Subject: Stunt scooter for skateparks

Hello,

We run shops beside skateparks and want our own stunt scooter: a rigid two-wheel kick scooter for ramps, jumps and tricks. Nothing on it should fold or telescope. We expect to sell 20,000 a year.

Riders weigh up to 100 kg. The scooter must carry one and a half times that, standing still, without bending for good. The same goes for a 500 N pull, forwards or backwards, on the middle of the handlebar, and for 250 N pressing down on one grip. It is ridden daily outdoors, in wet and grit, and should last a season without cracking.

Riders spin the handlebar and front wheel right round, again and again, so nothing may stop or touch them. The steering must have no play, and taking the handlebar off should not upset that setting. A foot brake on the rear wheel should reach the tyre at no more than 100 N and let go by itself. The underside has to slide over kerbs and rails without catching.

Please keep it under 4.5 kg, 750 mm long and 600 mm across the handlebar. With the wheel straight, the grips should be 650 to 850 mm above the ground. The rider needs a standing surface at least 100 mm wide and 300 mm long, clear of everything else.

It has to take the spares we already stock:
- wheels 100 mm across and 24 mm wide, on 8 x 22 x 7 mm bearings
- grips for a 22.2 mm bar
- headset cups that press in at 34 mm (EC34), with bearings 41 x 30.2 x 6.5 mm and 45 degree seats
- handlebars whose foot is 32 mm outside and 28.6 mm inside

How and where it is made is up to you.

Regards,
Purchasing, skatepark shops

# The design

**What the brief comes down to**

One and a half times 100 kg is 1,472 N on the deck. The harder case is the 500 N pull: the handlebar's middle is about 0.67 m above the deck, so the foot of the frame sees about 336 N m. The stocked spares fix the wheels, headset seats, grip seat and handlebar foot. The rest is open.

**Design decisions**

1. **A hollow deck.** The wheelbase is 566 mm. Treated as a beam between the axles, the deck sees 1,472 × 566 / 4 = 208 N m.
   - A solid 9 mm aluminium plate, 480 x 115 mm, weighs 1.34 kg and sags about 11 mm.
   - A three-chamber extrusion 25 mm deep weighs about 1.1 kg before cutting and sags about 1 mm. Its section modulus is about 6,200 mm³, so the stress is 34 MPa.
   - The extrusion wins, in 6061-T6. Outer walls are 2 mm. Roof and floor of the middle chamber are 4 mm, because they carry the neck and the brake's sunk screws.

2. **A neck that stands on the deck's webs.** The neck is a 40 x 38 mm tube with 4 mm walls. At 336 N m the tube itself has about 61 MPa (modulus about 5,500 mm³). The weld corners are worse: I estimate a peak of 164 MPa against a yield of 240, still to be tested. Three of each side wall's 4 mm lie over a web, so most of the load goes straight into the webs and not into the roof between them. Welding softens 6061, so the frame is heat treated to T6 afterwards.

3. **Steering that turns without end.** The steering axis leans back 7 degrees and the front axle sits 4 mm ahead of it. Trail is (50 sin 7° − 4) / cos 7° = 2.1 mm, which centres the rolling wheel slightly. More than 6 mm of offset would make the trail negative. With the fork reversed, the tyre still clears neck and deck by over 30 mm.

4. **Preload hidden inside the handlebar.** A threaded steerer with lock nuts puts a notch at the upper bearing, where bending peaks.
   - A plain 25.4 mm steerer with a 16 mm bore has 500 N × 531 mm / 1,355 mm³ = 196 MPa there. A thread 0.7 mm deep raises that to about 244 MPa before any notch effect.
   - I keep the steerer plain. A slit shim fills the space to the handlebar's 28.6 mm bore and stands 3 mm above the steerer. A top cap and M6 bolt press shim, dust cap and split ring down on the upper bearing.
   - The top cap is 28 mm across, so the handlebar lifts off over it and the setting stays.

5. **A one-piece fork.** A separate steerer needs a joint at the crown. Forging legs, crown and steerer together in 7075-T6 avoids it. The wheel gap is 28 mm wide and leaves 3 mm above the tyre.

6. **A steel handlebar.** The stocked foot size gives a modulus of 1,164 mm³. At the clamp's top edge the pull makes 500 × 452 / 1,164 = 194 MPa.
   - Aluminium would save about 0.7 kg, but 194 of 240 MPa is too close for a welded part that gets dropped.
   - S355 has 355 MPa, and the mass limit allows it.
   - The crossbar is 22.2 x 1.5 mm. With 250 N at mid-grip it has 250 × 167 / 473 = 88 MPa beside the stem, even without its gussets.

7. **One clamp for three slits.** Three M6 screws close clamp, stem and shim on the steerer. At 10 N m each gives about 8.3 kN. With friction of 0.15, 25 kN × 0.15 × 25.4 mm holds about 95 N m, less what closing the slits costs. One hand pulling 250 N at mid-grip makes 46 N m. The clamp is 70 mm high and covers the stem's slit and its relief hole, which end at 61 mm.

8. **A brake without a hinge.** A pedal on a pin needs a return spring, and both rattle loose on landings. A spring-steel blade, 33 x 1.5 mm, is pivot and spring in one. It stands 5 mm off the tyre, and I estimate 55 N to bring it down. At the block's edge that is 55 × 70 / 12.4 mm³ = 310 MPa, against 1,400 for the hardened strip. The blade is screwed to a tapped block inside the deck, and two countersunk screws hold the block from below.

9. **Wheels clamped through their spacers.** An inner spacer, 0 to 0.08 mm longer than the land between the bearing seats, carries the axle's tension past the balls. The polyurethane tyre is injected round a forged aluminium core and runs through 15 holes in the core's rib, so it can't turn or peel.

**Making it, at 20,000 a year**

- **Deck, neck, clamp:** extruded, sawn and milled. Extrusion asks for even walls and round inside corners.
- **Head tube, cups, ring, caps, shim, spacers:** turned from tube or bar.
- **Fork, wheel cores:** forged, heat treated, then machined.
- **Stem:** drawn tube, squeezed at the top, milled.
- **Crossbar:** bent, with one radius for every bend.
- **Gussets, brake blade:** blanked and pressed or bent.
- **Tyres, grips, bar ends:** injection moulded.
- **Brake block:** sawn, drilled and tapped.
- **Grip tape:** die cut from bought sheet.
- **Bought:** bearings, axle bolts, screws, washers, lock nuts.

**Assembly**

1. Weld deck, neck and head tube; heat treat; finish the headset seats; anodise.
2. Weld stem, crossbar and gussets; powder coat.
3. Press in the cups and stick on the tape.
4. Screw blade to block, slide both in through the wheel slot, and fit the screws from below.
5. Build the wheels; fit the rear one.
6. Fit lower bearing, fork, upper bearing, ring, dust cap, shim, top cap and bolt; set the preload.
7. Fit the front wheel.
8. Push on grips and bar ends, slide on the handlebar with its clamp, square it and tighten.

**Check against the brief**

| Target | Verdict |
|---|---|
| Nothing folds or telescopes | Met: frame and handlebar are each welded into one piece |
| 1.5 × 100 kg | Met by calculation: 34 MPa in mid-deck, and the neck sees less than in the pull |
| 500 N pull | Met by calculation: stem 194 of 355 MPa, steerer 196 of about 500; neck welds estimated at 164 of 240, to be tested |
| 250 N on a grip | Met: 88 of 355 MPa at mid-grip, 128 at the bar's tip |
| Season of daily use, wet and grit | To be tested |
| Endless steering | Met |
| No play, handlebar removable | Met by the preload stack |
| Brake at 100 N or less, releases | Open: lets go by its own spring unless a stamp has set it. By estimate it takes about 55 N on the blade's crown, but over 100 N from some 20 mm further forward; it needs a longer free blade there, then measuring |
| Underside slides | Met: screw heads flush, and nothing hangs below the floor between the wheels |
| Under 4.5 kg | Met: planned at 3.55 kg; the pieces add up to an estimated 3.8 kg |
| 750 mm long, 600 mm wide | Met: 666 and about 531 mm |
| Grips 650 to 850 mm high | Met: about 760 mm |
| Standing surface 100 x 300 mm | Met: 115 x about 330 mm |
| Stocked spares | Met on the sizes given; the stack height of other headset cups is to be checked, as the top cap has only 1.5 mm of travel |

**Weak spots**

- Frame, fork and wheel cores depend on T6 heat treatment, which is outside work. Without it the strength figures don't hold, and a soft neck or fork could throw the rider. The orders therefore set a lowest Brinell hardness: 90 for frame and wheel cores, 140 for the fork. Full T6 usually gives about 95 and 150. Samples of every batch have to reach the limit before the batch is used; on the frame it is measured beside the neck's welds.
- The stem's relief hole and the neck's welds are where cracks would start. First samples need a fatigue test there.
- On a badly worn tyre the brake blade bends further, and a full-weight stamp on its front could set it slightly. A set blade may rub on the tyre and not let go, so this stays open: the blade's thickness and free length have to be reworked for that stamp and the 100 N limit together before release.
- Only 100 mm wheels fit. A 110 mm wheel would touch both fork and brake.

design.py (build123d, millimetres) builds the pieces and their assembly, and ends with product, the parts list, where each made piece names the folder of its shop programs. Its other words: bodies: what moves as one, the first standing still; joins: how the copies of a body hold; joints: a tree, each at 0 in the pose drawn; holds_by: the pair that keeps a setting, or hand, or load; stops: copies that meet at the end of a range; rolls: how it runs on the floor; order: each copy with the way it comes from, and how far; show: about six seconds of the product at work; stands: false if it is held, hung or bolted down; along: threaded on before the wire is fixed; limbs: a latch, tab or flap that bends as part of its piece; carries: the load of its use; yearly: how many are made in a year; spec: the ratings, loads, sizes and flows of such a product; tolerances: datums, sizes and fits that matter, by piece.

FILE: design.py
"""Stunt scooter: welded aluminium frame, forged fork, steel Y-bar, hidden compression headset, flex brake."""
from math import cos, degrees, hypot, pi, radians, sin, sqrt, tan

from build123d import *


# Wheels
WHEEL_D, WHEEL_W = 100, 24  # fork and brake take this size only
RIM_D, RIM_LAND = 74, 3
TREAD_A = 18  # the tread is an ellipse that meets the rim's edges
TREAD_AT = WHEEL_D / 2 - TREAD_A
TREAD_B = WHEEL_W / 2 / sqrt(1 - ((RIM_D / 2 - TREAD_AT) / TREAD_A) ** 2)
RIB_D, RIB_W = 84, 8  # keys the tyre to the rim
ANCHORS, ANCHOR_D, ANCHOR_AT = 15, 3, (RIM_D + RIB_D) / 4  # the tyre runs through these holes in the rib, so it can neither turn nor peel
HUB_D, DISH_DEPTH = 28, 8
SPOKES, SPOKE_HOLE_D, SPOKE_HOLE_AT = 5, 6, 25
WINDOW, WINDOW_R = [(12, 0), (31.5, -15), (31.5, 15)], 5  # a triangle with round corners
BEARING_D, BEARING_BORE, BEARING_W, BEARING_RING_D = 22, 8, 7, 12.5  # 608 bearing
SEAT_D, LAND_D = BEARING_D - 0.015, 18.5  # press seat within N7 for the 608, and the land between the two seats
LAND_BAND = 0.02  # plus or minus, on the land and on the inner spacer
SEAT_DEPTH = BEARING_W + LAND_BAND  # the spacer is 0 to 0.08 longer than the land, within the bearings' end play
SPACER_D, AXLE_HOLE = 12, 8.2  # for the M8 axle
INNER_SPACER_L = WHEEL_W - 2 * BEARING_W
AXLE_TAIL, AXLE_THREAD, WASHER_T = 11, 10, 1.6  # the shank is plain through both bearings and into the far wall; its thread runs out under the washer
SPACER_PLAY = 0.1  # lets the side spacers in; the axle draws it up
AXLE_Z = WHEEL_D / 2
EDGE = 0.5  # broken edges and lead-ins

# Deck; its x runs from the nose
NOSE_X, DECK_TOP = 92, 62
DECK_L, DECK_W, DECK_H = 480, 115, 25
DECK_SIDE, DECK_BOTTOM_W, DECK_R = 6, 101, 3
DECK_WALL, WEB_IN, WEB_OUT, VOID_R = 2, 17, 21.5, 1.5  # three chambers
SPINE_WALL = 4  # roof and floor of the middle chamber, which carry the neck and the brake's sunk screws
NOSE_W, NOSE_CUT, NOSE_BEVEL = 44, 11, 45
NOSE_LAND = 2  # blunts the nose above its bevel
TAIL_TAPER, TAIL_W, TAIL_CHAMFER = 73, 56, 9
WALL_LAND, WALL_LAND_OFF = 0.8, 0.5  # blunts each side wall where the taper runs out through it, and stops this far off roof and floor
SLOT_L, SLOT_W, SLOT_R = 77, 35, 5.5
RELIEF_L, RELIEF_H, RELIEF_R = 44, 4, 11  # the floor is cut back beside the axle's head and nut
REAR_AXLE = DECK_L - 10
DRAIN_D = 5.5  # vents and drains the neck
TAPE_T, TAPE_INSET, TAPE_R = 0.8, 3, 2
NECK_NOTCH_L, NECK_NOTCH_W = 70, 56

# Neck and head tube; heights on the steering axis count from the front axle
RAKE, STEER = 7, 42
NECK_SLOPE, NECK_FOOT = 47, 39
NECK_W, NECK_H, NECK_R = 40, 38, 5  # its side walls stand on the deck's webs
NECK_WALL = 4
HEAD_D, HEAD_L, HEAD_AT = 42, 85, 70
HEAD_BORE = 33.95  # 1 1/8 inch external cup standard (EC34): a bore of 33.90 to 33.95 for cups of 34

# Headset
CUP_D, CUP_H = 46, 8
CUP_SKIRT_D, CUP_SKIRT_L, CUP_BORE, CUP_FLOOR = 34, 10, 29, 1.5  # EC34
CARTRIDGE_D, CARTRIDGE_BORE, CARTRIDGE_H, CARTRIDGE_CONE = 41, 30.2, 6.5, 1.5  # 1 1/8 inch cartridge, 45 x 45 degrees
CARTRIDGE_PITCH_D, CARTRIDGE_LIFT = 36, 1.8
CUP_RECESS_D, PILOT_D, PILOT_L, PROUD = CARTRIDGE_D + 0.15, CARTRIDGE_BORE - 0.15, 4.5, 0.7
CUP_SEAT = CARTRIDGE_D / 2 - CARTRIDGE_CONE - CARTRIDGE_LIFT  # radius at which the cup's 45 degree seat would meet the head tube
CONE_D = CARTRIDGE_BORE + 2 * (CARTRIDGE_CONE + PROUD)
CONE_H = (CONE_D - PILOT_D) / 2
RING_D = 33.5
STACK = CARTRIDGE_LIFT + CARTRIDGE_H + PROUD
DUST_CAP_H, DUST_CAP_RIM, DUST_CAP_TOP_D = 5, 2, 39
STEERER_D, STEERER_BORE, STEERER_PLUG = 25.4, 16, 24  # IHC steerer
DRILL_POINT = 0.3 * STEERER_BORE
SLEEVE_BORE = STEERER_D + 0.1
SHIM_D, SHIM_L, SHIM_PROUD, SHIM_EDGE, SLIT = 28.5, 70, 3, 0.3, 3  # IHC shim
TOP_CAP_D, TOP_CAP_H, TOP_CAP_PILOT_D, TOP_CAP_PILOT_L = 28, 4, 25.2, 1.5
TOP_CAP_LEAD = 1.5  # leads the stem on
M5, M5_CLEAR, M5_SINK, M6, M6_CLEAR = 5, 5.5, 11.2, 6, 6.6
CROWN_TOP = HEAD_AT - STACK
DUST_CAP_AT = HEAD_AT + HEAD_L + STACK
CLAMP_AT = DUST_CAP_AT + DUST_CAP_H
STEERER_TOP = CLAMP_AT + SHIM_L - SHIM_PROUD

# Fork
OFFSET, FORK_W, FORK_DRAFT = 4, 44, 4  # the offset leaves 2 of trail, which centres the wheel
CROWN_RIM, CROWN_UNDERCUT = 2.5, 2
FORK_ROWS = [(0, -OFFSET, 11, 4), (34, -OFFSET / 2, 13.5, 7), (CROWN_TOP - CROWN_RIM, 0, 20.5, 20)]  # height, middle, half depth, corner radius
GAP_W, GAP_TOP, GAP_R = 28, 53, 10
FORK_GRIP, SPOT_D = 39, 17  # seats for the axle's head and nut

# Clamp
CLAMP_D, CLAMP_H = 40, 70
LUG_X, LUG_Y, LUG_R = 24, 7.5, 5  # centre and radius of the lug's corners
CLAMP_SCREWS, SCREW_X, SCREW_PITCH, SCREW_SEAT, COUNTERBORE_D = 3, 22, 22, 5, 11
NOTCH_X, NOTCH_R = 32, 5.5
FLUTE_R, FLUTE_ANGLE = 6, 27  # scallops that run along the flank into the screws' seats
M6_LENGTH = 16

# Bar; the crossbar's middle is its origin
STEM_D, STEM_WALL = 32, 1.7
STEM_BORE = STEM_D - 2 * STEM_WALL  # 1 1/8 inch seat for the IHC shim
STEM_SLIT_L, STEM_RELIEF_D = 58, 6
CLAMP_BORE = STEM_D + 0.3  # slides over the stem's powder coat, which adds 0.14
BAR_AT, BAR_HALF, SHOULDER_Y = 691, 258, 92
BAR_ANGLE, BAR_SWEEP, BAR_BEND_R = 18, 2, 110
BAR_D, BAR_WALL = 22.2, 1.5  # standard grip seat
ELBOW = BAR_BEND_R * tan(radians(BAR_ANGLE / 2))
DIP_Z = -ELBOW * tan(radians(BAR_ANGLE))
SHOULDER_Z = DIP_Z + SHOULDER_Y * tan(radians(BAR_ANGLE))
BAR_RISE = SHOULDER_Z + (BAR_HALF - SHOULDER_Y) * tan(radians(BAR_SWEEP))
COPE_AT, COPE_EAR = BAR_AT - CLAMP_AT, 4
COPE_D, COPE_LIFT = 24, 1.9  # wider and shallower than the tube, to lie along the crossbar's bend within 0.35
SQUEEZE_AT, SQUEEZE_L = COPE_AT - 16, 1.2 * STEM_D  # the stem's top is squeezed to the crossbar's width
VENT_AT, VENT_D = COPE_AT - 25, 4  # vents the hollows under the gussets for welding
GUSSET_T, GUSSET_R, GUSSET_PLAY = 1.2, 65, 0.1
GUSSET_TOE, GUSSET_TIP_R, WELD_GAP = 26, 8, 0.5
GUSSET_IN = BAR_D / 2 + GUSSET_PLAY
GUSSET_SPINE = GUSSET_R + GUSSET_T + GUSSET_IN
GUSSET_Y = STEM_D / 2 + GUSSET_PLAY + GUSSET_T + GUSSET_R
GUSSET_Z = BAR_BEND_R + (GUSSET_Y * sin(radians(BAR_ANGLE)) - BAR_BEND_R - GUSSET_SPINE) / cos(radians(BAR_ANGLE))
GUSSET_TILT = (90 + BAR_ANGLE) / 2
GRIP_L, GRIP_D, COLLAR_D, COLLAR_L = 150, 31.5, 32.5, 10
COLLAR_R = 0.4
GRIP_BORE = BAR_D - 1  # stretch fit
GROOVE_PITCH, GROOVE_R, GROOVE_DEPTH, GROOVES = 3, 1.4, 0.5, 41
COLLAR_GROOVE_DEPTH = 1  # sets each collar off from the ribs
BAR_END_H, BAR_END_R, BAR_END_WALL = 7, 4, 3
BAR_END_DISH_D, BAR_END_DISH = 20, 0.4
PLUG_D, PLUG_L, PLUG_CORE_D, PLUG_DRAFT = BAR_D - 2 * BAR_WALL + 0.4, 18, 15, 0.5
BARBS, BARB_D, BARB_L, BARB_PITCH = 3, PLUG_D + 0.8, 3, 5

# Brake; the rear axle is its origin
BLADE_W, BLADE_T, BLADE_GAP, BLADE_TIP_R = 33, 1.5, 5, 12
BLADE_RISE, BLADE_WRAP, BLADE_BEND_R = 70, 80, 6
BLADE_R = WHEEL_D / 2 + BLADE_GAP
BLOCK_L, BLOCK_W, BLOCK_H = 36, 30, 12
BRAKE_X, BRAKE_PITCH, M5_LENGTH = -88, 18, 12  # two screws across hold the blade on the block, two along hold the block in the deck
FLOOR_Z = DECK_TOP - DECK_H + SPINE_WALL
FOOT_Z = FLOOR_Z + BLOCK_H - AXLE_Z
KNEE_X = (FOOT_Z * cos(radians(BLADE_RISE)) - BLADE_R) / sin(radians(BLADE_RISE))
BRAKE_ROOT = (KNEE_X - BLADE_BEND_R, 0, FOOT_Z + BLADE_T / 2)
BRAKE_SWING = round(degrees(BLADE_GAP / -BRAKE_ROOT[0]), 2)

ON_FLOOR = (Align.CENTER, Align.CENTER, Align.MIN)
HANGING = (Align.CENTER, Align.CENTER, Align.MAX)
CAMBER = sin(radians(RAKE)) * sin(radians(STEER))
UPRIGHT = sqrt(1 - CAMBER**2)
HEAD_Z = TREAD_AT * UPRIGHT + hypot(TREAD_A * UPRIGHT, TREAD_B * CAMBER) - OFFSET * cos(radians(STEER)) * sin(radians(RAKE))
HEAD = Location((0, 0, HEAD_Z), (0, RAKE, 0))
NECK = Location((NOSE_X + NECK_FOOT, 0, DECK_TOP), (0, NECK_SLOPE - 90, 0))
BAR_TIP = Location((0, -BAR_HALF, BAR_RISE), (90 - BAR_SWEEP, 0, 0))
# The gusset's origin is the centre of its curved back; its z points into the corner between stem and crossbar
GUSSET = Location((0, GUSSET_Y, GUSSET_Z), (GUSSET_TILT, 0, 0))


def mirrored(half):
    """A closed outline from its half on the +y side."""
    return [*half, *[(x, -y) for x, y in reversed(half)]]


def deck_section():
    with BuildSketch() as section:
        half = [(DECK_BOTTOM_W / 2, -DECK_H), (DECK_W / 2, -DECK_SIDE), (DECK_W / 2, 0)]
        Polygon(*half, *[(-y, z) for y, z in reversed(half)], align=None)
        with BuildSketch(mode=Mode.PRIVATE) as voids:
            add(section.sketch)
            offset(amount=-DECK_WALL, kind=Kind.INTERSECTION)
            with GridLocations(WEB_IN + WEB_OUT, 0, 2, 1):
                Rectangle(WEB_OUT - WEB_IN, 3 * DECK_H, mode=Mode.SUBTRACT)
            with Locations((0, 0), (0, -DECK_H)):
                Rectangle(WEB_IN + WEB_OUT, 2 * SPINE_WALL, mode=Mode.SUBTRACT)
            fillet(voids.vertices(), VOID_R)
        fillet(section.vertices(), DECK_R)
        add(voids.sketch, mode=Mode.SUBTRACT)
    return section.sketch


DECK_PLAN = [(0, NOSE_W / 2), (NOSE_CUT, DECK_W / 2), (DECK_L - TAIL_TAPER, DECK_W / 2), (DECK_L, TAIL_W / 2)]


def wall_end(depth):
    """The point on the tail's taper, at a depth below the top face, where the side wall has thinned to its land."""
    lean = (DECK_W - DECK_BOTTOM_W) / 2 / (DECK_H - DECK_SIDE)
    y = DECK_W / 2 - lean * max(depth - DECK_SIDE, 0) - DECK_WALL + WALL_LAND
    return Vector(DECK_L - TAIL_TAPER * (2 * y - TAIL_W) / (DECK_W - TAIL_W), y, -depth)


WALL_END = [wall_end(depth) for depth in (DECK_WALL + WALL_LAND_OFF, DECK_SIDE, DECK_H - DECK_WALL - WALL_LAND_OFF)]


def make_deck():
    with BuildPart() as deck:
        with BuildSketch(Plane.YZ):
            add(deck_section())
        extrude(amount=DECK_L)
        with BuildSketch():  # nose corners and tail taper
            Polygon(*mirrored(DECK_PLAN)[::-1], align=None)
        extrude(amount=-DECK_H, mode=Mode.INTERSECT)
        with BuildSketch(Plane.XZ):  # both ends slope under
            Polygon((0, -NOSE_LAND), (0, -DECK_H), ((DECK_H - NOSE_LAND) * tan(radians(NOSE_BEVEL)), -DECK_H), align=None)
            Polygon((DECK_L - TAIL_CHAMFER, -DECK_H), (DECK_L, -DECK_H), (DECK_L, TAIL_CHAMFER - DECK_H), align=None)
        extrude(amount=DECK_W, both=True, mode=Mode.SUBTRACT)
        with BuildSketch(Plane.XZ.offset(TAIL_W / 2), Plane.XZ.offset(-TAIL_W / 2 - DECK_W)):  # blunt the side walls' ends
            Polygon(*[(p.X, p.Z) for p in WALL_END], (DECK_L, WALL_END[-1].Z), (DECK_L, WALL_END[0].Z), align=None)
        extrude(amount=DECK_W, mode=Mode.SUBTRACT)
        with BuildSketch():  # wheel slot
            with Locations((DECK_L, 0)):
                RectangleRounded(2 * SLOT_L, SLOT_W, SLOT_R)
        extrude(amount=-DECK_H, mode=Mode.SUBTRACT)
        with BuildSketch(Plane.XY.offset(-DECK_H)):
            with Locations((DECK_L, WEB_OUT + DECK_W / 2), (DECK_L, -WEB_OUT - DECK_W / 2)):
                RectangleRounded(2 * RELIEF_L, DECK_W, RELIEF_R)
        extrude(amount=RELIEF_H, mode=Mode.SUBTRACT)
        with Locations(Location((REAR_AXLE, 0, AXLE_Z - DECK_TOP), (90, 0, 0))):
            Cylinder(AXLE_HOLE / 2, DECK_W, mode=Mode.SUBTRACT)
        with Locations(Location((REAR_AXLE + BRAKE_X, 0, -DECK_H), (180, 0, 0))), GridLocations(BRAKE_PITCH, 0, 2, 1):
            CounterSinkHole(M5_CLEAR / 2, M5_SINK / 2, DECK_H / 2, 90)
        with Locations((NECK_FOOT, 0, 0)):
            Hole(DRAIN_D / 2)
    return deck.part


def tape_outline():
    with BuildSketch() as outline:
        Polygon(*mirrored(DECK_PLAN)[::-1], align=None)
        offset(amount=-TAPE_INSET, kind=Kind.INTERSECTION)
        Rectangle(2 * NECK_NOTCH_L, NECK_NOTCH_W, mode=Mode.SUBTRACT)
        with Locations((DECK_L, 0)):
            Rectangle(2 * (SLOT_L + TAPE_INSET), SLOT_W + TAPE_INSET, mode=Mode.SUBTRACT)
    return outline.sketch


def make_grip_tape():
    with BuildPart() as tape:
        with BuildSketch() as outline:
            add(tape_outline())
            fillet(outline.vertices(), TAPE_R)
        extrude(amount=TAPE_T)
    return tape.part


def make_neck():
    head_tube = NECK.inverse() * HEAD * Location((0, 0, HEAD_AT + HEAD_L / 2))
    with BuildPart() as neck:
        with BuildSketch():
            RectangleRounded(NECK_H, NECK_W, NECK_R)
            RectangleRounded(NECK_H - 2 * NECK_WALL, NECK_W - 2 * NECK_WALL, NECK_R - NECK_WALL, mode=Mode.SUBTRACT)
        extrude(amount=2 * HEAD_L + NECK_H, both=True)
        split(bisect_by=Plane.XY.rotated((0, 90 - NECK_SLOPE, 0)))  # mitre on the deck
        split(bisect_by=Plane(head_tube * Plane.YZ.location))
        with Locations(head_tube):  # cope round the head tube
            Cylinder(HEAD_D / 2, 2 * HEAD_L, mode=Mode.SUBTRACT)
    return neck.part


def sleeve(outside, bore, length, edge=0):
    with BuildPart() as tube:
        Cylinder(outside / 2, length, align=ON_FLOOR)
        Hole(bore / 2)
        if edge:
            chamfer(tube.edges().filter_by(GeomType.CIRCLE), edge)
    return tube.part


def make_head_tube():
    return sleeve(HEAD_D, HEAD_BORE, HEAD_L, EDGE)


def make_cup():
    with BuildPart() as cup:
        Cylinder(CUP_D / 2, CUP_H, align=ON_FLOOR)
        Cylinder(CUP_SKIRT_D / 2, CUP_SKIRT_L, align=HANGING)
        chamfer(cup.edges().filter_by(GeomType.CIRCLE).filter_by(lambda e: e.radius > HEAD_BORE / 2 + 1 or e.center().Z < 0), EDGE)
        Hole(CUP_BORE / 2)
        with BuildSketch(Plane.XZ):
            Polygon((0, CUP_FLOOR), (CUP_SEAT + CUP_FLOOR, CUP_FLOOR), (CUP_RECESS_D / 2, CUP_RECESS_D / 2 - CUP_SEAT), (CUP_RECESS_D / 2, CUP_H), (0, CUP_H), align=None)
        revolve(axis=Axis.Z, mode=Mode.SUBTRACT)
    return cup.part


def make_cartridge_outer():
    with BuildPart() as ring:
        Cylinder(CARTRIDGE_D / 2, CARTRIDGE_H, align=ON_FLOOR)
        chamfer(ring.edges().sort_by(Axis.Z)[0], CARTRIDGE_CONE)
        Hole(CARTRIDGE_PITCH_D / 2)
    return ring.part


def make_cartridge_inner():
    with BuildPart() as ring:
        Cylinder(CARTRIDGE_PITCH_D / 2, CARTRIDGE_H, align=ON_FLOOR)
        with Locations((0, 0, CARTRIDGE_H)):
            CounterSinkHole(CARTRIDGE_BORE / 2, CARTRIDGE_BORE / 2 + CARTRIDGE_CONE, counter_sink_angle=90)
    return ring.part


def slit(length):
    Box(CUP_D, SLIT, length, align=(Align.MIN, Align.CENTER, Align.MIN), mode=Mode.SUBTRACT)


RING = [(PILOT_D / 2 - EDGE, 0), (PILOT_D / 2, EDGE), (PILOT_D / 2, PILOT_L - CONE_H), (RING_D / 2, PILOT_L - (CONE_D - RING_D) / 2), (RING_D / 2, PILOT_L)]


def make_compression_ring():
    # Wedges between the steerer and the upper bearing
    with BuildPart() as ring:
        with BuildSketch(Plane.XZ):
            Polygon((0, 0), *RING, (0, PILOT_L), align=None)
        revolve(axis=Axis.Z)
        Hole(SLEEVE_BORE / 2)
        chamfer(ring.edges().group_by(Axis.Z)[0].sort_by(SortBy.RADIUS)[0], EDGE)
        slit(PILOT_L)
    return ring.part


def make_dust_cap():
    with BuildPart() as cap:
        Cylinder(CUP_D / 2, DUST_CAP_RIM, align=ON_FLOOR)
        with Locations((0, 0, DUST_CAP_RIM)):
            Cone(CUP_D / 2, DUST_CAP_TOP_D / 2, DUST_CAP_H - DUST_CAP_RIM, align=ON_FLOOR)
        Hole(SLEEVE_BORE / 2)
    return cap.part


def make_shim():
    with BuildPart() as shim:
        add(sleeve(SHIM_D, SLEEVE_BORE, SHIM_L, SHIM_EDGE))
        slit(SHIM_L)
    return shim.part


def make_top_cap():
    with BuildPart() as cap:
        Cylinder(TOP_CAP_D / 2, TOP_CAP_H, align=ON_FLOOR)
        Cylinder(TOP_CAP_PILOT_D / 2, TOP_CAP_PILOT_L, align=HANGING)
        chamfer(cap.edges().sort_by(Axis.Z)[0], EDGE)
        chamfer(cap.edges().sort_by(Axis.Z)[-1], TOP_CAP_LEAD)
        Hole(M6_CLEAR / 2)
    return cap.part


def fork_section(half, radius):
    """The fork's section, drafted both ways from the die's parting plane."""
    ridge = half + FORK_W / 2 * tan(radians(FORK_DRAFT))
    with BuildSketch() as section:
        Polygon((ridge, 0), (half, FORK_W / 2), (-half, FORK_W / 2), (-ridge, 0), (-half, -FORK_W / 2), (half, -FORK_W / 2), align=None)
        fillet([v for v in section.vertices() if abs(v.Y) > 1], radius)
    return section.sketch


def fork_legs():
    """Crown and legs as forged, before the wheel's gap is milled."""
    with BuildPart() as legs:
        for height, middle, half, radius in FORK_ROWS:
            with BuildSketch(Plane.XY.offset(height)), Locations((middle, 0)):
                add(fork_section(half, radius))
        loft()
        with BuildSketch(Location((-OFFSET, 0, 0))):
            add(fork_section(*FORK_ROWS[0][2:]))
            split(bisect_by=Plane.YZ)
        revolve(axis=Axis((-OFFSET, 0, 0), (0, 1, 0)), revolution_arc=180)
    return legs.part


# Steerer, crown race for the cartridge's 45 degree seat, and the crown's rim: radius, height
STEERER = [(STEERER_D / 2 - EDGE, STEERER_TOP), (STEERER_D / 2, STEERER_TOP - EDGE), (STEERER_D / 2, CROWN_TOP + 3 * PILOT_L), (PILOT_D / 2, CROWN_TOP + PILOT_L),
           (PILOT_D / 2, CROWN_TOP + CONE_H), (CONE_D / 2, CROWN_TOP), (CUP_D / 2 - EDGE, CROWN_TOP), (CUP_D / 2, CROWN_TOP - EDGE), (CUP_D / 2, CROWN_TOP - CROWN_RIM)]


def make_fork():
    under = CROWN_TOP - CROWN_RIM - CROWN_UNDERCUT
    with BuildPart() as fork:
        add(fork_legs())
        with BuildSketch(Plane.XZ):
            Polygon((0, under), (CUP_D / 2 - 2 * CROWN_UNDERCUT, under), *STEERER[::-1], (0, STEERER_TOP), align=None)
        revolve(axis=Axis.Z)
        with BuildSketch(Plane.YZ):
            RectangleRounded(GAP_W, 2 * GAP_TOP, GAP_R)
        extrude(amount=CUP_D, both=True, mode=Mode.SUBTRACT)
        for side in (1, -1):
            with Locations(Plane((-OFFSET, side * FORK_W / 2, 0), z_dir=(0, side, 0))):
                CounterBoreHole(AXLE_HOLE / 2, SPOT_D / 2, (FORK_W - FORK_GRIP) / 2, FORK_W / 2)
        with Locations((0, 0, STEERER_TOP - STEERER_PLUG)):  # drilled from below, up to the plug that holds the thread
            Cylinder(STEERER_BORE / 2, STEERER_TOP, align=HANGING, mode=Mode.SUBTRACT)
            Cone(STEERER_BORE / 2, 0, DRILL_POINT, align=ON_FLOOR, mode=Mode.SUBTRACT)
        with Locations((0, 0, STEERER_TOP)):
            Hole(M6 / 2, STEERER_PLUG)
    return fork.part

def clamp_section():
    with BuildSketch() as section:
        Circle(CLAMP_D / 2)
        with Locations((LUG_X, LUG_Y), (LUG_X, -LUG_Y)):
            Circle(LUG_R)
        make_hull()
    return section.sketch


SCREW_HEIGHTS = [CLAMP_H / 2 + (k - (CLAMP_SCREWS - 1) / 2) * SCREW_PITCH for k in range(CLAMP_SCREWS)]

NOTCH_HEIGHTS = [CLAMP_H / 2 + (k - CLAMP_SCREWS / 2) * SCREW_PITCH for k in range(CLAMP_SCREWS + 1)]


def make_clamp():
    with BuildPart() as clamp:
        extrude(clamp_section(), CLAMP_H)
        with Locations((0, 0, CLAMP_H)):
            CounterSinkHole(CLAMP_BORE / 2, CLAMP_BORE / 2 + EDGE, counter_sink_angle=90)
        slit(CLAMP_H)
        with BuildSketch(Plane.XZ), Locations([(NOTCH_X, z) for z in NOTCH_HEIGHTS]):
            Circle(NOTCH_R)
        extrude(amount=CLAMP_D, both=True, mode=Mode.SUBTRACT)
        with Locations(Rot(0, 0, FLUTE_ANGLE)), Locations([(0, -CLAMP_D / 2 - FLUTE_R, z) for z in SCREW_HEIGHTS]):
            Cylinder(FLUTE_R, 2 * CLAMP_D, rotation=(0, 90, 0), mode=Mode.SUBTRACT)
        with Locations(Plane.XZ.offset(CLAMP_D / 2)), Locations([(SCREW_X, z) for z in SCREW_HEIGHTS]):
            CounterBoreHole(M6_CLEAR / 2, COUNTERBORE_D / 2, CLAMP_D / 2 - SCREW_SEAT, CLAMP_D / 2)
            Hole(M6 / 2, CLAMP_D)
    return clamp.part


def make_stem():
    top = COPE_AT - COPE_EAR
    shut = (top - SQUEEZE_AT) / SQUEEZE_L
    oval_w, oval_t = STEM_D + shut * (pi / 2 - 1) * (STEM_D - STEM_WALL), STEM_D - shut * (STEM_D - 2 * STEM_WALL)
    with BuildPart() as stem:
        for walls, mode in ((0, Mode.ADD), (2 * STEM_WALL, Mode.SUBTRACT)):
            Cylinder((STEM_D - walls) / 2, SQUEEZE_AT, align=ON_FLOOR, mode=mode)
            with BuildSketch(Plane.XY.offset(SQUEEZE_AT)):
                SlotOverall(STEM_D - walls + 0.2, STEM_D - walls - 0.2, rotation=90)
            with BuildSketch(Plane.XY.offset(top)):
                SlotOverall(oval_w - walls, oval_t - walls, rotation=90)
            loft(ruled=True, mode=mode)
        with Locations(Location((0, 0, COPE_AT + COPE_LIFT), (90, 0, 0))):
            Cylinder(COPE_D / 2, 2 * STEM_D, mode=Mode.SUBTRACT)
        slit(STEM_SLIT_L)
        with Locations(Plane.YZ.offset(STEM_D / 2)), Locations((0, STEM_SLIT_L)):
            Hole(STEM_RELIEF_D / 2, STEM_D / 2)
        with Locations(Plane.XZ), Locations((0, VENT_AT)):
            Hole(VENT_D / 2)
    return stem.part


def make_crossbar():
    with BuildPart() as bar:
        with BuildLine(Plane.YZ) as path:
            FilletPolyline((-BAR_HALF, BAR_RISE), (-SHOULDER_Y, SHOULDER_Z), (0, DIP_Z), (SHOULDER_Y, SHOULDER_Z), (BAR_HALF, BAR_RISE), radius=BAR_BEND_R)
        with BuildSketch(Plane(BAR_TIP)):
            Circle(BAR_D / 2)
            Circle(BAR_D / 2 - BAR_WALL, mode=Mode.SUBTRACT)
        sweep(path=path.wire())
    return bar.part


def make_gusset():
    tip = GUSSET * Location((0, 0, 0), (BAR_ANGLE - GUSSET_TILT, 0, 0))
    heel = sqrt(STEM_D**2 / 4 - GUSSET_IN**2) + WELD_GAP
    with BuildPart() as gusset:
        with BuildSketch(Plane.XZ.rotated((90 - GUSSET_TILT, 0, 0))):
            with Locations((0, GUSSET_SPINE + GUSSET_R / 2)):
                SlotCenterToCenter(GUSSET_R, 2 * (GUSSET_IN + GUSSET_T), rotation=90)
                SlotCenterToCenter(GUSSET_R, 2 * GUSSET_IN, rotation=90, mode=Mode.SUBTRACT)
        revolve(axis=Axis.X, revolution_arc=BAR_ANGLE - 90)
        with BuildSketch(Plane(GUSSET.inverse() * Plane.YZ.location)) as trim:  # laps the crossbar to its middle and butts against the stem
            end = (tip * Location((0, 0, GUSSET_SPINE))).position
            Polygon((STEM_D / 2 + WELD_GAP, GUSSET_Z), (GUSSET_Y, GUSSET_Z), (end.Y, end.Z), (ELBOW, 0), (heel, 0), (heel, GUSSET_Z + GUSSET_TOE), align=None)
            fillet(trim.vertices().sort_by(Axis.Y)[-1], GUSSET_TIP_R)
        extrude(amount=STEM_D, both=True, mode=Mode.INTERSECT)
    return gusset.part


def make_grip():
    with BuildPart() as grip:
        with BuildSketch() as section:
            with Locations((0, GRIP_BORE / 2)):
                Rectangle(GRIP_L, (GRIP_D - GRIP_BORE) / 2, align=(Align.CENTER, Align.MIN))
                with GridLocations(GRIP_L - COLLAR_L, 0, 2, 1):
                    Rectangle(COLLAR_L, (COLLAR_D - GRIP_BORE) / 2, align=(Align.CENTER, Align.MIN))
            fillet(section.vertices().group_by(Axis.Y)[-1], COLLAR_R)
            with Locations((0, GRIP_D / 2 + GROOVE_R - GROOVE_DEPTH)), GridLocations(GROOVE_PITCH, 0, GROOVES, 1):
                Circle(GROOVE_R, mode=Mode.SUBTRACT)
            with Locations((0, GRIP_D / 2 + GROOVE_R - COLLAR_GROOVE_DEPTH)), GridLocations((GROOVES + 1) * GROOVE_PITCH, 0, 2, 1):
                Circle(GROOVE_R, mode=Mode.SUBTRACT)
        revolve(axis=Axis.X)
    return grip.part


def make_bar_end():
    with BuildPart() as end:
        Cylinder(COLLAR_D / 2, BAR_END_H, align=ON_FLOOR)
        fillet(end.edges().sort_by(Axis.Z)[-1], BAR_END_R)
        with Locations((0, 0, BAR_END_H)):
            Hole(BAR_END_DISH_D / 2, BAR_END_DISH)
        with BuildSketch():
            Circle(PLUG_D / 2)
        extrude(amount=-PLUG_L, taper=PLUG_DRAFT)
        chamfer(end.edges().sort_by(Axis.Z)[0], 1)
        with Locations([(0, 0, -k * BARB_PITCH) for k in range(1, BARBS + 1)]):
            Cone(PLUG_D / 2 - EDGE, BARB_D / 2, BARB_L, align=ON_FLOOR)
        with BuildSketch(Plane.XY.offset(-PLUG_L)):
            Circle(PLUG_CORE_D / 2)
        extrude(amount=PLUG_L + BAR_END_H - BAR_END_DISH - BAR_END_WALL, taper=1, mode=Mode.SUBTRACT)
        with BuildSketch():  # keeps the wall even
            Circle(COLLAR_D / 2 - BAR_END_WALL)
            Circle(BAR_D / 2, mode=Mode.SUBTRACT)
        extrude(amount=BAR_END_H - BAR_END_R, mode=Mode.SUBTRACT)
    return end.part


def dish():
    """The hollow between hub and rim, on the +z side."""
    with BuildSketch() as hollow:
        with BuildLine():
            inner, outer = (HUB_D / 2, WHEEL_W / 2), (RIM_D / 2 - RIM_LAND, WHEEL_W / 2)
            SagittaArc(outer, inner, DISH_DEPTH)
            Line(inner, outer)
        make_face()
    return hollow.sketch


def core_section():
    with BuildSketch() as section:
        Rectangle(RIM_D / 2, WHEEL_W, align=(Align.MIN, Align.CENTER))
        Rectangle(RIB_D / 2, RIB_W, align=(Align.MIN, Align.CENTER))
    return section.sketch


def make_core():
    with BuildPart() as core:
        with BuildSketch(Plane.XZ):
            add(core_section())
            add([dish(), mirror(dish(), Plane.XZ, mode=Mode.PRIVATE)], mode=Mode.SUBTRACT)
        revolve(axis=Axis.Z)
        with Locations(Plane.XY.offset(WHEEL_W / 2), Plane.YX.offset(WHEEL_W / 2)):
            CounterBoreHole(LAND_D / 2, SEAT_D / 2, SEAT_DEPTH, WHEEL_W / 2)
            CounterSinkHole(SEAT_D / 2, SEAT_D / 2 + EDGE, 1, 90)
        with BuildSketch() as windows:
            with PolarLocations(0, SPOKES):
                Polygon(*WINDOW, align=None)
            fillet(windows.vertices(), WINDOW_R)
        extrude(amount=WHEEL_W, both=True, mode=Mode.SUBTRACT)
        with PolarLocations(SPOKE_HOLE_AT, SPOKES, 180):
            Hole(SPOKE_HOLE_D / 2)
        with PolarLocations(ANCHOR_AT, ANCHORS):
            Hole(ANCHOR_D / 2)
    return core.part


def make_tyre():
    with BuildPart() as tyre:
        with BuildSketch(Plane.XZ):
            with Locations((TREAD_AT, 0)):
                Ellipse(TREAD_A, TREAD_B)
            split(bisect_by=Plane.YZ.offset(RIM_D / 2))
            add(core_section(), mode=Mode.SUBTRACT)
        revolve(axis=Axis.Z)
        with PolarLocations(ANCHOR_AT, ANCHORS):
            Cylinder(ANCHOR_D / 2, RIB_W)
    return tyre.part


def make_inner_spacer():
    return sleeve(SPACER_D, AXLE_HOLE, INNER_SPACER_L)


def make_front_spacer():
    return sleeve(SPACER_D, AXLE_HOLE, (GAP_W - WHEEL_W) / 2 - SPACER_PLAY)


def make_rear_spacer():
    return sleeve(SPACER_D, AXLE_HOLE, (SLOT_W - WHEEL_W) / 2 - SPACER_PLAY)


def make_brake():
    tip = Location((0, 0, 0), (0, BLADE_WRAP - BLADE_RISE, 0))
    with BuildPart() as brake:
        with BuildSketch(Plane.XZ):
            with BuildLine():
                hood = CenterArc((0, 0), BLADE_R + BLADE_T / 2, 90 + BLADE_RISE, -BLADE_WRAP)
                knee = (KNEE_X - BLADE_T / 2 * tan(radians(BLADE_RISE / 2)), FOOT_Z + BLADE_T / 2)
                FilletPolyline((BRAKE_X - BLOCK_L / 2, knee[1]), knee, hood @ 0, radius=BLADE_BEND_R + BLADE_T / 2)
            trace(line_width=BLADE_T)
        extrude(amount=BLADE_W / 2, both=True)
        fillet(brake.edges().filter_by(Axis.Z).group_by(Axis.X)[0], BLADE_T)
        with BuildSketch(tip * Location((0, 0, BLADE_R - BLADE_GAP))):  # round the tip's corners
            Rectangle(BLADE_TIP_R, BLADE_W, align=(Align.MAX, Align.CENTER))
            RectangleRounded(3 * BLADE_TIP_R, BLADE_W, BLADE_TIP_R, align=(Align.MAX, Align.CENTER), mode=Mode.SUBTRACT)
        extrude(amount=2 * BLADE_GAP, mode=Mode.SUBTRACT)
        with Locations((BRAKE_X, 0, 0)), GridLocations(0, BRAKE_PITCH, 1, 2):
            Hole(M5_CLEAR / 2)
    return brake.part


def make_brake_block():
    with BuildPart() as block:
        Box(BLOCK_L, BLOCK_W, BLOCK_H, align=ON_FLOOR)
        with PolarLocations(BRAKE_PITCH / 2, 4):
            Hole(M5 / 2)
    return block.part


def make_bearing_inner():
    with BuildPart() as ring:
        Cylinder(BEARING_RING_D / 2, BEARING_W, align=ON_FLOOR)
        Hole(BEARING_BORE / 2)
    return ring.part


def make_bearing_outer():
    with BuildPart() as ring:
        Cylinder(BEARING_D / 2, BEARING_W, align=ON_FLOOR)
        Hole(BEARING_RING_D / 2)
    return ring.part


def socket_screw(d, length, head_d, head_h, key, button=False):
    with BuildPart() as screw:
        Cylinder(head_d / 2, head_h, align=ON_FLOOR)
        fillet(screw.edges().sort_by(Axis.Z)[-1], 0.8 * head_h if button else 0.1 * d)
        Cylinder(d / 2, length, align=HANGING)
        with BuildSketch(Plane.XY.offset(head_h)):
            RegularPolygon(key / 2, 6, major_radius=False)
        extrude(amount=-0.55 * head_h, mode=Mode.SUBTRACT)
    return screw.part


def make_brake_screw():
    with BuildPart() as screw:
        Cone(M5 / 2, M5_SINK / 2, (M5_SINK - M5) / 2, align=HANGING)
        Cylinder(M5 / 2, M5_LENGTH, align=HANGING)
        with BuildSketch():
            RegularPolygon(3 / 2, 6, major_radius=False)
        extrude(amount=-2.2, mode=Mode.SUBTRACT)
    return screw.part


def make_axle(grip):
    return socket_screw(BEARING_BORE, grip + AXLE_TAIL, 14, 4.4, 5, button=True)


def make_axle_nut():
    with BuildPart() as nut:
        with BuildSketch():
            RegularPolygon(13 / 2, 6, major_radius=False)
        extrude(amount=6.8)
        Cylinder(6.1, 9.2, align=ON_FLOOR)
        Hole(BEARING_BORE / 2)
    return nut.part


def up(height):
    return Location((0, 0, height))


FLIP = Location((0, 0, 0), (180, 0, 0))
ACROSS = Location((0, 0, 0), (90, 0, 0))  # z points to the rider's left
FORK = HEAD * Location((0, 0, 0), (0, 0, STEER))
DECK = Location((NOSE_X, 0, DECK_TOP))
BRAKE = Location((NOSE_X + REAR_AXLE, 0, AXLE_Z))
FRONT = FORK * Location((-OFFSET, 0, 0)) * ACROSS
REAR = BRAKE * ACROSS
BAR = FORK * up(BAR_AT)
CUPS = [HEAD * up(HEAD_AT) * FLIP, HEAD * up(HEAD_AT + HEAD_L)]
SIDES = [Location(), Location((0, 0, 0), (0, 0, 180))]
WHEEL_SIDES = [wheel * side for wheel in (FRONT, REAR) for side in (Location(), FLIP)]
NUT_SEATS = [FRONT * FLIP * up(FORK_GRIP / 2), REAR * FLIP * up(WEB_OUT)]

if __name__ == "__main__":
    cup, outer, inner, gusset, grip, bar_end = make_cup(), make_cartridge_outer(), make_cartridge_inner(), make_gusset(), make_grip(), make_bar_end()
    core, tyre, bearing_outer, bearing_inner = make_core(), make_tyre(), make_bearing_outer(), make_bearing_inner()
    inner_spacer, front_spacer, rear_spacer, nut = make_inner_spacer(), make_front_spacer(), make_rear_spacer(), make_axle_nut()
    m6_screw, m5_screw = socket_screw(M6, M6_LENGTH, 10, 6, 5), socket_screw(M5, M5_LENGTH, 9.5, 2.75, 3, button=True)
    washer, brake_screw = sleeve(16, 8.4, WASHER_T), make_brake_screw()
    assembly = Compound(children=[
        DECK * make_deck(),  # Deck-1
        DECK * make_grip_tape(),  # Grip tape-1
        NECK * make_neck(),  # Neck-1
        HEAD * up(HEAD_AT) * make_head_tube(),  # Head tube-1
        *[place * cup for place in CUPS],  # Headset cup
        *[place * up(CARTRIDGE_LIFT) * outer for place in CUPS],  # Headset bearing outer ring
        *[place * up(CARTRIDGE_LIFT) * inner for place in CUPS],  # Headset bearing inner ring
        FORK * make_fork(),  # Fork-1
        FORK * up(DUST_CAP_AT - PILOT_L) * make_compression_ring(),  # Compression ring-1
        FORK * up(DUST_CAP_AT) * make_dust_cap(),  # Dust cap-1
        FORK * up(CLAMP_AT) * make_shim(),  # Shim-1
        FORK * up(CLAMP_AT + SHIM_L) * make_top_cap(),  # Top cap-1
        FORK * up(CLAMP_AT + SHIM_L + TOP_CAP_H) * m6_screw,  # Compression bolt, thread lock-1
        FORK * up(CLAMP_AT) * make_clamp(),  # Clamp-1
        *[FORK * Location((SCREW_X, -SCREW_SEAT, CLAMP_AT + z)) * ACROSS * m6_screw for z in SCREW_HEIGHTS],  # Clamp screw, thread lock
        FORK * up(CLAMP_AT) * make_stem(),  # Stem-1
        BAR * make_crossbar(),  # Crossbar-1
        *[BAR * side * GUSSET * gusset for side in SIDES],  # Gusset
        *[BAR * side * BAR_TIP * Location((0, 0, -GRIP_L / 2), (0, 90, 0)) * grip for side in SIDES],  # Grip
        *[BAR * side * BAR_TIP * bar_end for side in SIDES],  # Bar end
        *[wheel * core for wheel in (FRONT, REAR)],  # Wheel core
        *[wheel * tyre for wheel in (FRONT, REAR)],  # Tyre
        *[side * up(INNER_SPACER_L / 2) * bearing_outer for side in WHEEL_SIDES],  # Wheel bearing outer ring
        *[side * up(INNER_SPACER_L / 2) * bearing_inner for side in WHEEL_SIDES],  # Wheel bearing inner ring
        *[wheel * up(-INNER_SPACER_L / 2) * inner_spacer for wheel in (FRONT, REAR)],  # Inner spacer
        *[side * up(WHEEL_W / 2) * front_spacer for side in WHEEL_SIDES[:2]],  # Front spacer
        *[side * up(WHEEL_W / 2) * rear_spacer for side in WHEEL_SIDES[2:]],  # Rear spacer
        FRONT * up(FORK_GRIP / 2) * make_axle(FORK_GRIP),  # Front axle-1
        REAR * up(WEB_OUT) * make_axle(2 * WEB_OUT),  # Rear axle-1
        *[place * washer for place in NUT_SEATS],  # Axle washer
        *[place * up(WASHER_T) * nut for place in NUT_SEATS],  # Axle lock nut
        BRAKE * make_brake(),  # Brake-1
        BRAKE * Location((BRAKE_X, 0, FOOT_Z - BLOCK_H)) * make_brake_block(),  # Brake block-1
        *[BRAKE * Location((BRAKE_X, side * BRAKE_PITCH / 2, FOOT_Z + BLADE_T)) * m5_screw for side in (-1, 1)],  # Blade screw, thread lock
        *[BRAKE * Location((BRAKE_X + side * BRAKE_PITCH / 2, 0, DECK_TOP - DECK_H - AXLE_Z)) * FLIP * brake_screw for side in (-1, 1)],  # Brake screw, thread lock
    ])


def point(place):
    return list(place.position)


def way(place, sign=1):
    """The direction of a place's z axis."""
    return list(Plane(place).z_dir * sign)


def made(folder, material, finish):
    return {"folder": folder, "material": material, "finish": finish}


def screw(size):
    return {"bought": size, "finish": "#77777a zinc flake steel"}


def axle(grip):
    length = grip + AXLE_TAIL
    return {**screw(f"scooter axle bolt M8 x {length:g}, button head, plain shank, {AXLE_THREAD} of thread, class 10.9"), "material": "steel",
            "threads": [{"male": True, "d": BEARING_BORE, "pitch": 1.25, "from": [0, 0, AXLE_THREAD - length], "to": [0, 0, -length]}]}


def wheel_steps(k, place):
    left, right = 2 * k - 1, 2 * k
    return [
        {"put": [f"Wheel core-{k}"]},
        {"put": [f"Tyre-{k}"], "in_place": "poured"},  # the melt runs round the core in the mould
        {"put": [f"Wheel bearing outer ring-{left}", f"Wheel bearing inner ring-{left}"], "from": way(place), "travel": 20},
        {"put": [f"Inner spacer-{k}"], "from": way(place, -1), "travel": 30},
        {"put": [f"Wheel bearing outer ring-{right}", f"Wheel bearing inner ring-{right}"], "from": way(place, -1), "travel": 20},
    ]


ALUMINIUM, STEEL = "aluminium 6061-T6", "structural steel S355"
GREEN, BLACK, PAINT = "#3fa873 anodised aluminium", "#1d1d1f anodised aluminium", "black paint"
CARTRIDGE = {"bought": "sealed angular contact headset bearing 41 x 30.2 x 6.5, 45 x 45 degrees", "material": "bearing steel", "finish": "ground steel", "grams": 11}
UP, DOWN = way(HEAD), way(HEAD, -1)

product = {
    "name": "Stunt scooter",
    "yearly": 20000,
    "pieces": {
        "Deck": made("deck", ALUMINIUM, GREEN),
        "Neck": made("neck", ALUMINIUM, GREEN),
        "Head tube": made("head_tube", ALUMINIUM, GREEN),
        "Grip tape": made("grip_tape", "PET", "#8b7f7d plastic"),  # die cut from bought grip tape: 80 grit silicon carbide on self-adhesive PET; the grains aren't drawn
        "Headset cup": made("headset_cup", ALUMINIUM, BLACK),
        "Headset bearing outer ring": CARTRIDGE,
        "Headset bearing inner ring": CARTRIDGE,
        "Fork": made("fork", "aluminium 7075-T6", BLACK),
        "Compression ring": made("compression_ring", ALUMINIUM, BLACK),
        "Dust cap": made("dust_cap", ALUMINIUM, BLACK),
        "Shim": made("shim", ALUMINIUM, BLACK),
        "Top cap": made("top_cap", ALUMINIUM, BLACK),
        "Compression bolt, thread lock": screw(f"ISO4762 M6x{M6_LENGTH}"),  # 2 to 3 N m, set before the clamp is tightened
        "Clamp": made("clamp", ALUMINIUM, GREEN),
        "Clamp screw, thread lock": screw(f"ISO4762 M6x{M6_LENGTH}"),  # class 10.9, 10 N m
        "Stem": made("stem", STEEL, PAINT),
        "Crossbar": made("crossbar", STEEL, PAINT),
        "Gusset": made("gusset", "steel DC01", PAINT),
        "Grip": made("grip", "TPU", "#2f8a5a rubber"),
        "Bar end": made("bar_end", "TPE", "#5aa873 rubber"),
        "Wheel core": made("wheel_core", ALUMINIUM, GREEN),
        "Tyre": made("tyre", "TPU", "black rubber"),  # polyurethane of 85A, injected round the core's primed rim
        "Wheel bearing outer ring": {"bought": "BEARING 608"},  # sealed both sides
        "Wheel bearing inner ring": {"bought": "BEARING 608"},
        "Inner spacer": made("inner_spacer", ALUMINIUM, "aluminium"),
        "Front spacer": made("front_spacer", ALUMINIUM, "aluminium"),
        "Rear spacer": made("rear_spacer", ALUMINIUM, "aluminium"),
        "Front axle": axle(FORK_GRIP),  # both axles: 12 N m
        "Rear axle": axle(2 * WEB_OUT),
        "Axle washer": {"bought": "ISO7089 M8"},
        "Axle lock nut": {"bought": "ISO7040 M8"},
        "Brake": made("brake", "spring steel", "#3a383e paint"),  # strip that comes hardened and tempered to 1400 MPa
        "Brake block": made("brake_block", ALUMINIUM, "aluminium"),
        "Blade screw, thread lock": screw(f"ISO7380 M5x{M5_LENGTH}"),
        "Brake screw, thread lock": screw(f"ISO10642 M5x{M5_LENGTH}"),  # flush, so that the deck slides over ledges
    },

    "bodies": {
        "frame": ["Deck-1"],
        "steering": ["Fork-1", "Headset bearing inner ring-1", "Headset bearing inner ring-2", "Compression ring-1", "Dust cap-1", "Shim-1", "Top cap-1",
                     "Compression bolt, thread lock-1", "Clamp-1", "Clamp screw, thread lock-1", "Clamp screw, thread lock-2", "Clamp screw, thread lock-3", "Stem-1", "Crossbar-1", "Gusset-1", "Gusset-2",
                     "Grip-1", "Grip-2", "Bar end-1", "Bar end-2", "Front axle-1", "Axle washer-1", "Axle lock nut-1", "Front spacer-1", "Front spacer-2", "Inner spacer-1",
                     "Wheel bearing inner ring-1", "Wheel bearing inner ring-2"],
        "front wheel": ["Wheel core-1", "Tyre-1", "Wheel bearing outer ring-1", "Wheel bearing outer ring-2"],
        "rear wheel": ["Wheel core-2", "Tyre-2", "Wheel bearing outer ring-3", "Wheel bearing outer ring-4"],
    },
    "joins": [
        # All welds are TIG, with 5 mm fillets round the neck and the gussets' seams ground flush; no bead is drawn
        ["Neck-1", "Deck-1", "weld"], ["Head tube-1", "Neck-1", "weld"], ["Crossbar-1", "Stem-1", "weld"],
        *[[f"Gusset-{k}", tube, "weld"] for k in (1, 2) for tube in ("Stem-1", "Crossbar-1")],
        ["Grip tape-1", "Deck-1", "glue"],
        *[[f"Headset cup-{k}", "Head tube-1", "press"] for k in (1, 2)],
        ["Clamp-1", "Stem-1", "clamp"], ["Stem-1", "Shim-1", "clamp"], ["Shim-1", "Fork-1", "clamp"],  # the same three screws close all three slits
        *[[f"{piece}-{k}", "Crossbar-1", "press"] for k in (1, 2) for piece in ("Grip", "Bar end")],
        *[[f"Tyre-{k}", f"Wheel core-{k}", "overmould"] for k in (1, 2)],
        *[[f"Wheel bearing outer ring-{k}", f"Wheel core-{(k + 1) // 2}", "press"] for k in (1, 2, 3, 4)],
    ],
    "joints": [
        {"name": "steer", "type": "hinge", "on": "frame", "moves": "steering", "at": point(CUPS[0]), "axis": UP, "holds_by": "hand"},
        {"name": "front wheel", "type": "hinge", "on": "steering", "moves": "front wheel", "at": point(FRONT), "axis": way(FRONT)},
        {"name": "rear wheel", "type": "hinge", "on": "frame", "moves": "rear wheel", "at": point(REAR), "axis": way(REAR)},
    ],
    "limbs": [{"name": "brake", "of": "Brake-1", "box": [[BRAKE_ROOT[0], -BLADE_W, FOOT_Z - 1], [BLADE_R, BLADE_W, BLADE_R + BLADE_GAP]],
               "at": point(BRAKE * Location(BRAKE_ROOT)), "axis": [0, 1, 0], "range": [0, BRAKE_SWING]}],
    "stops": [{"joint": "brake", "at": BRAKE_SWING, "between": ["brake", "Tyre-2"]}],
    "rolls": {"along": [-1, 0, 0], "wheels": [["front wheel", "Tyre-1"], ["rear wheel", "Tyre-2"]]},
    "order": [
        {"put": ["Deck-1"]},
        {"put": ["Neck-1"], "from": [0, 0, 1], "travel": 30},
        {"put": ["Head tube-1"], "from": [-1, 0, 0], "travel": 40},
        # The frame now goes to the heat treater and comes back in T6; then it is bored and anodised
        {"put": ["Headset cup-1"], "from": DOWN, "travel": 20},
        {"put": ["Headset cup-2"], "from": UP, "travel": 20},
        {"put": ["Grip tape-1"], "from": [1, 0, 1], "travel": 30},
        {"group": "brake", "steps": [
            {"put": ["Brake block-1"]},
            {"put": ["Brake-1"], "from": [0, 0, 1], "travel": 20},
            {"put": ["Blade screw, thread lock-1", "Blade screw, thread lock-2"], "from": [0, 0, 1], "travel": 20}]},
        {"put": ["@brake"], "from": [1, 0, 0], "travel": 130},
        {"put": ["Brake screw, thread lock-1", "Brake screw, thread lock-2"], "from": [0, 0, -1], "travel": 30},
        {"group": "rear wheel", "steps": wheel_steps(2, REAR)},
        {"put": ["@rear wheel"], "from": [1, 0, -0.3], "travel": 110},
        {"put": ["Rear spacer-1", "Rear spacer-2"], "from": [1, 0, 0], "travel": 70},
        {"put": ["Rear axle-1"], "from": way(REAR), "travel": 70},
        *[{"put": [copy], "from": way(REAR, -1), "travel": 30} for copy in ("Axle washer-2", "Axle lock nut-2")],
        {"put": ["Headset bearing outer ring-1", "Headset bearing inner ring-1"], "from": DOWN, "travel": 20},
        {"put": ["Fork-1"], "from": DOWN, "travel": 190},
        {"put": ["Headset bearing outer ring-2", "Headset bearing inner ring-2"], "from": UP, "travel": 90},
        *[{"put": [copy], "from": UP, "travel": 90} for copy in ("Compression ring-1", "Dust cap-1", "Shim-1", "Top cap-1", "Compression bolt, thread lock-1")],
        {"group": "front wheel", "steps": wheel_steps(1, FRONT)},
        {"put": ["@front wheel"], "from": DOWN, "travel": 70},
        {"put": ["Front spacer-1", "Front spacer-2"], "from": DOWN, "travel": 70},
        {"put": ["Front axle-1"], "from": way(FRONT), "travel": 60},
        *[{"put": [copy], "from": way(FRONT, -1), "travel": 20} for copy in ("Axle washer-1", "Axle lock nut-1")],
        {"group": "bar", "steps": [
            {"put": ["Stem-1"]},
            {"put": ["Crossbar-1"], "from": UP, "travel": 30},
            *[{"put": [f"Gusset-{k}"], "from": way(BAR * side * GUSSET, -1), "travel": 40} for k, side in enumerate(SIDES, 1)],
            # The bar is now powder coated
            *[{"put": [f"{piece}-{k}"], "from": way(BAR * side * BAR_TIP), "travel": travel} for piece, travel in (("Grip", 160), ("Bar end", 30)) for k, side in enumerate(SIDES, 1)],
            {"put": ["Clamp-1"], "from": DOWN, "travel": 80}]},
        {"put": ["@bar"], "from": UP, "travel": 100},
        {"put": ["Clamp screw, thread lock-1", "Clamp screw, thread lock-2", "Clamp screw, thread lock-3"], "from": way(FRONT), "travel": 30},
    ],
    "show": [
        {"move": {"steer": -STEER}, "seconds": 0.8},
        {"move": {"roll": 400}, "seconds": 1.8},
        {"move": {"brake": BRAKE_SWING, "roll": 450}, "seconds": 0.7},
        {"move": {"brake": 0}, "seconds": 0.4},
        {"move": {"steer": 360}, "seconds": 2.3},
    ],
    "tolerances": {
        "Wheel core": {"datums": [[(SEAT_D + LAND_D) / 4, 0, SEAT_DEPTH - WHEEL_W / 2]],
                       "features": [*[{"at": [SEAT_D / 2, 0, side * (WHEEL_W - BEARING_W) / 2], "size": "JS6"} for side in (1, -1)],
                                    {"at": [(SEAT_D + LAND_D) / 4, 0, WHEEL_W / 2 - SEAT_DEPTH], "place": LAND_BAND}]},
        "Inner spacer": {"datums": [[(SPACER_D + AXLE_HOLE) / 4, 0, 0]], "features": [{"at": [(SPACER_D + AXLE_HOLE) / 4, 0, INNER_SPACER_L], "place": LAND_BAND}]},
        "Head tube": {"features": [{"at": [HEAD_BORE / 2, 0, CUP_SKIRT_L / 2], "size": [-0.04, 0]}]},
        "Headset cup": {"features": [{"at": [CUP_SKIRT_D / 2, 0, -CUP_SKIRT_L / 2], "size": [0, 0.04]}]},
        "Stem": {"features": [{"at": [-STEM_BORE / 2, 0, STEM_SLIT_L / 2], "size": [0, 0.15]}]},  # tube drawn to its bore
    },
    "carries": [{"on": ["Deck-1"], "newtons": 1000}],
    "stands": False,  # held up by its rider
    "spec": {"use": "bicycle, outdoor", "grams": 3550, "size": [None, None, 800],
             "loads": [{"on": "Grip-1", "newtons": 250, "way": DOWN}, {"on": "Crossbar-1", "newtons": 500, "way": [1, 0, 0]}]},
}
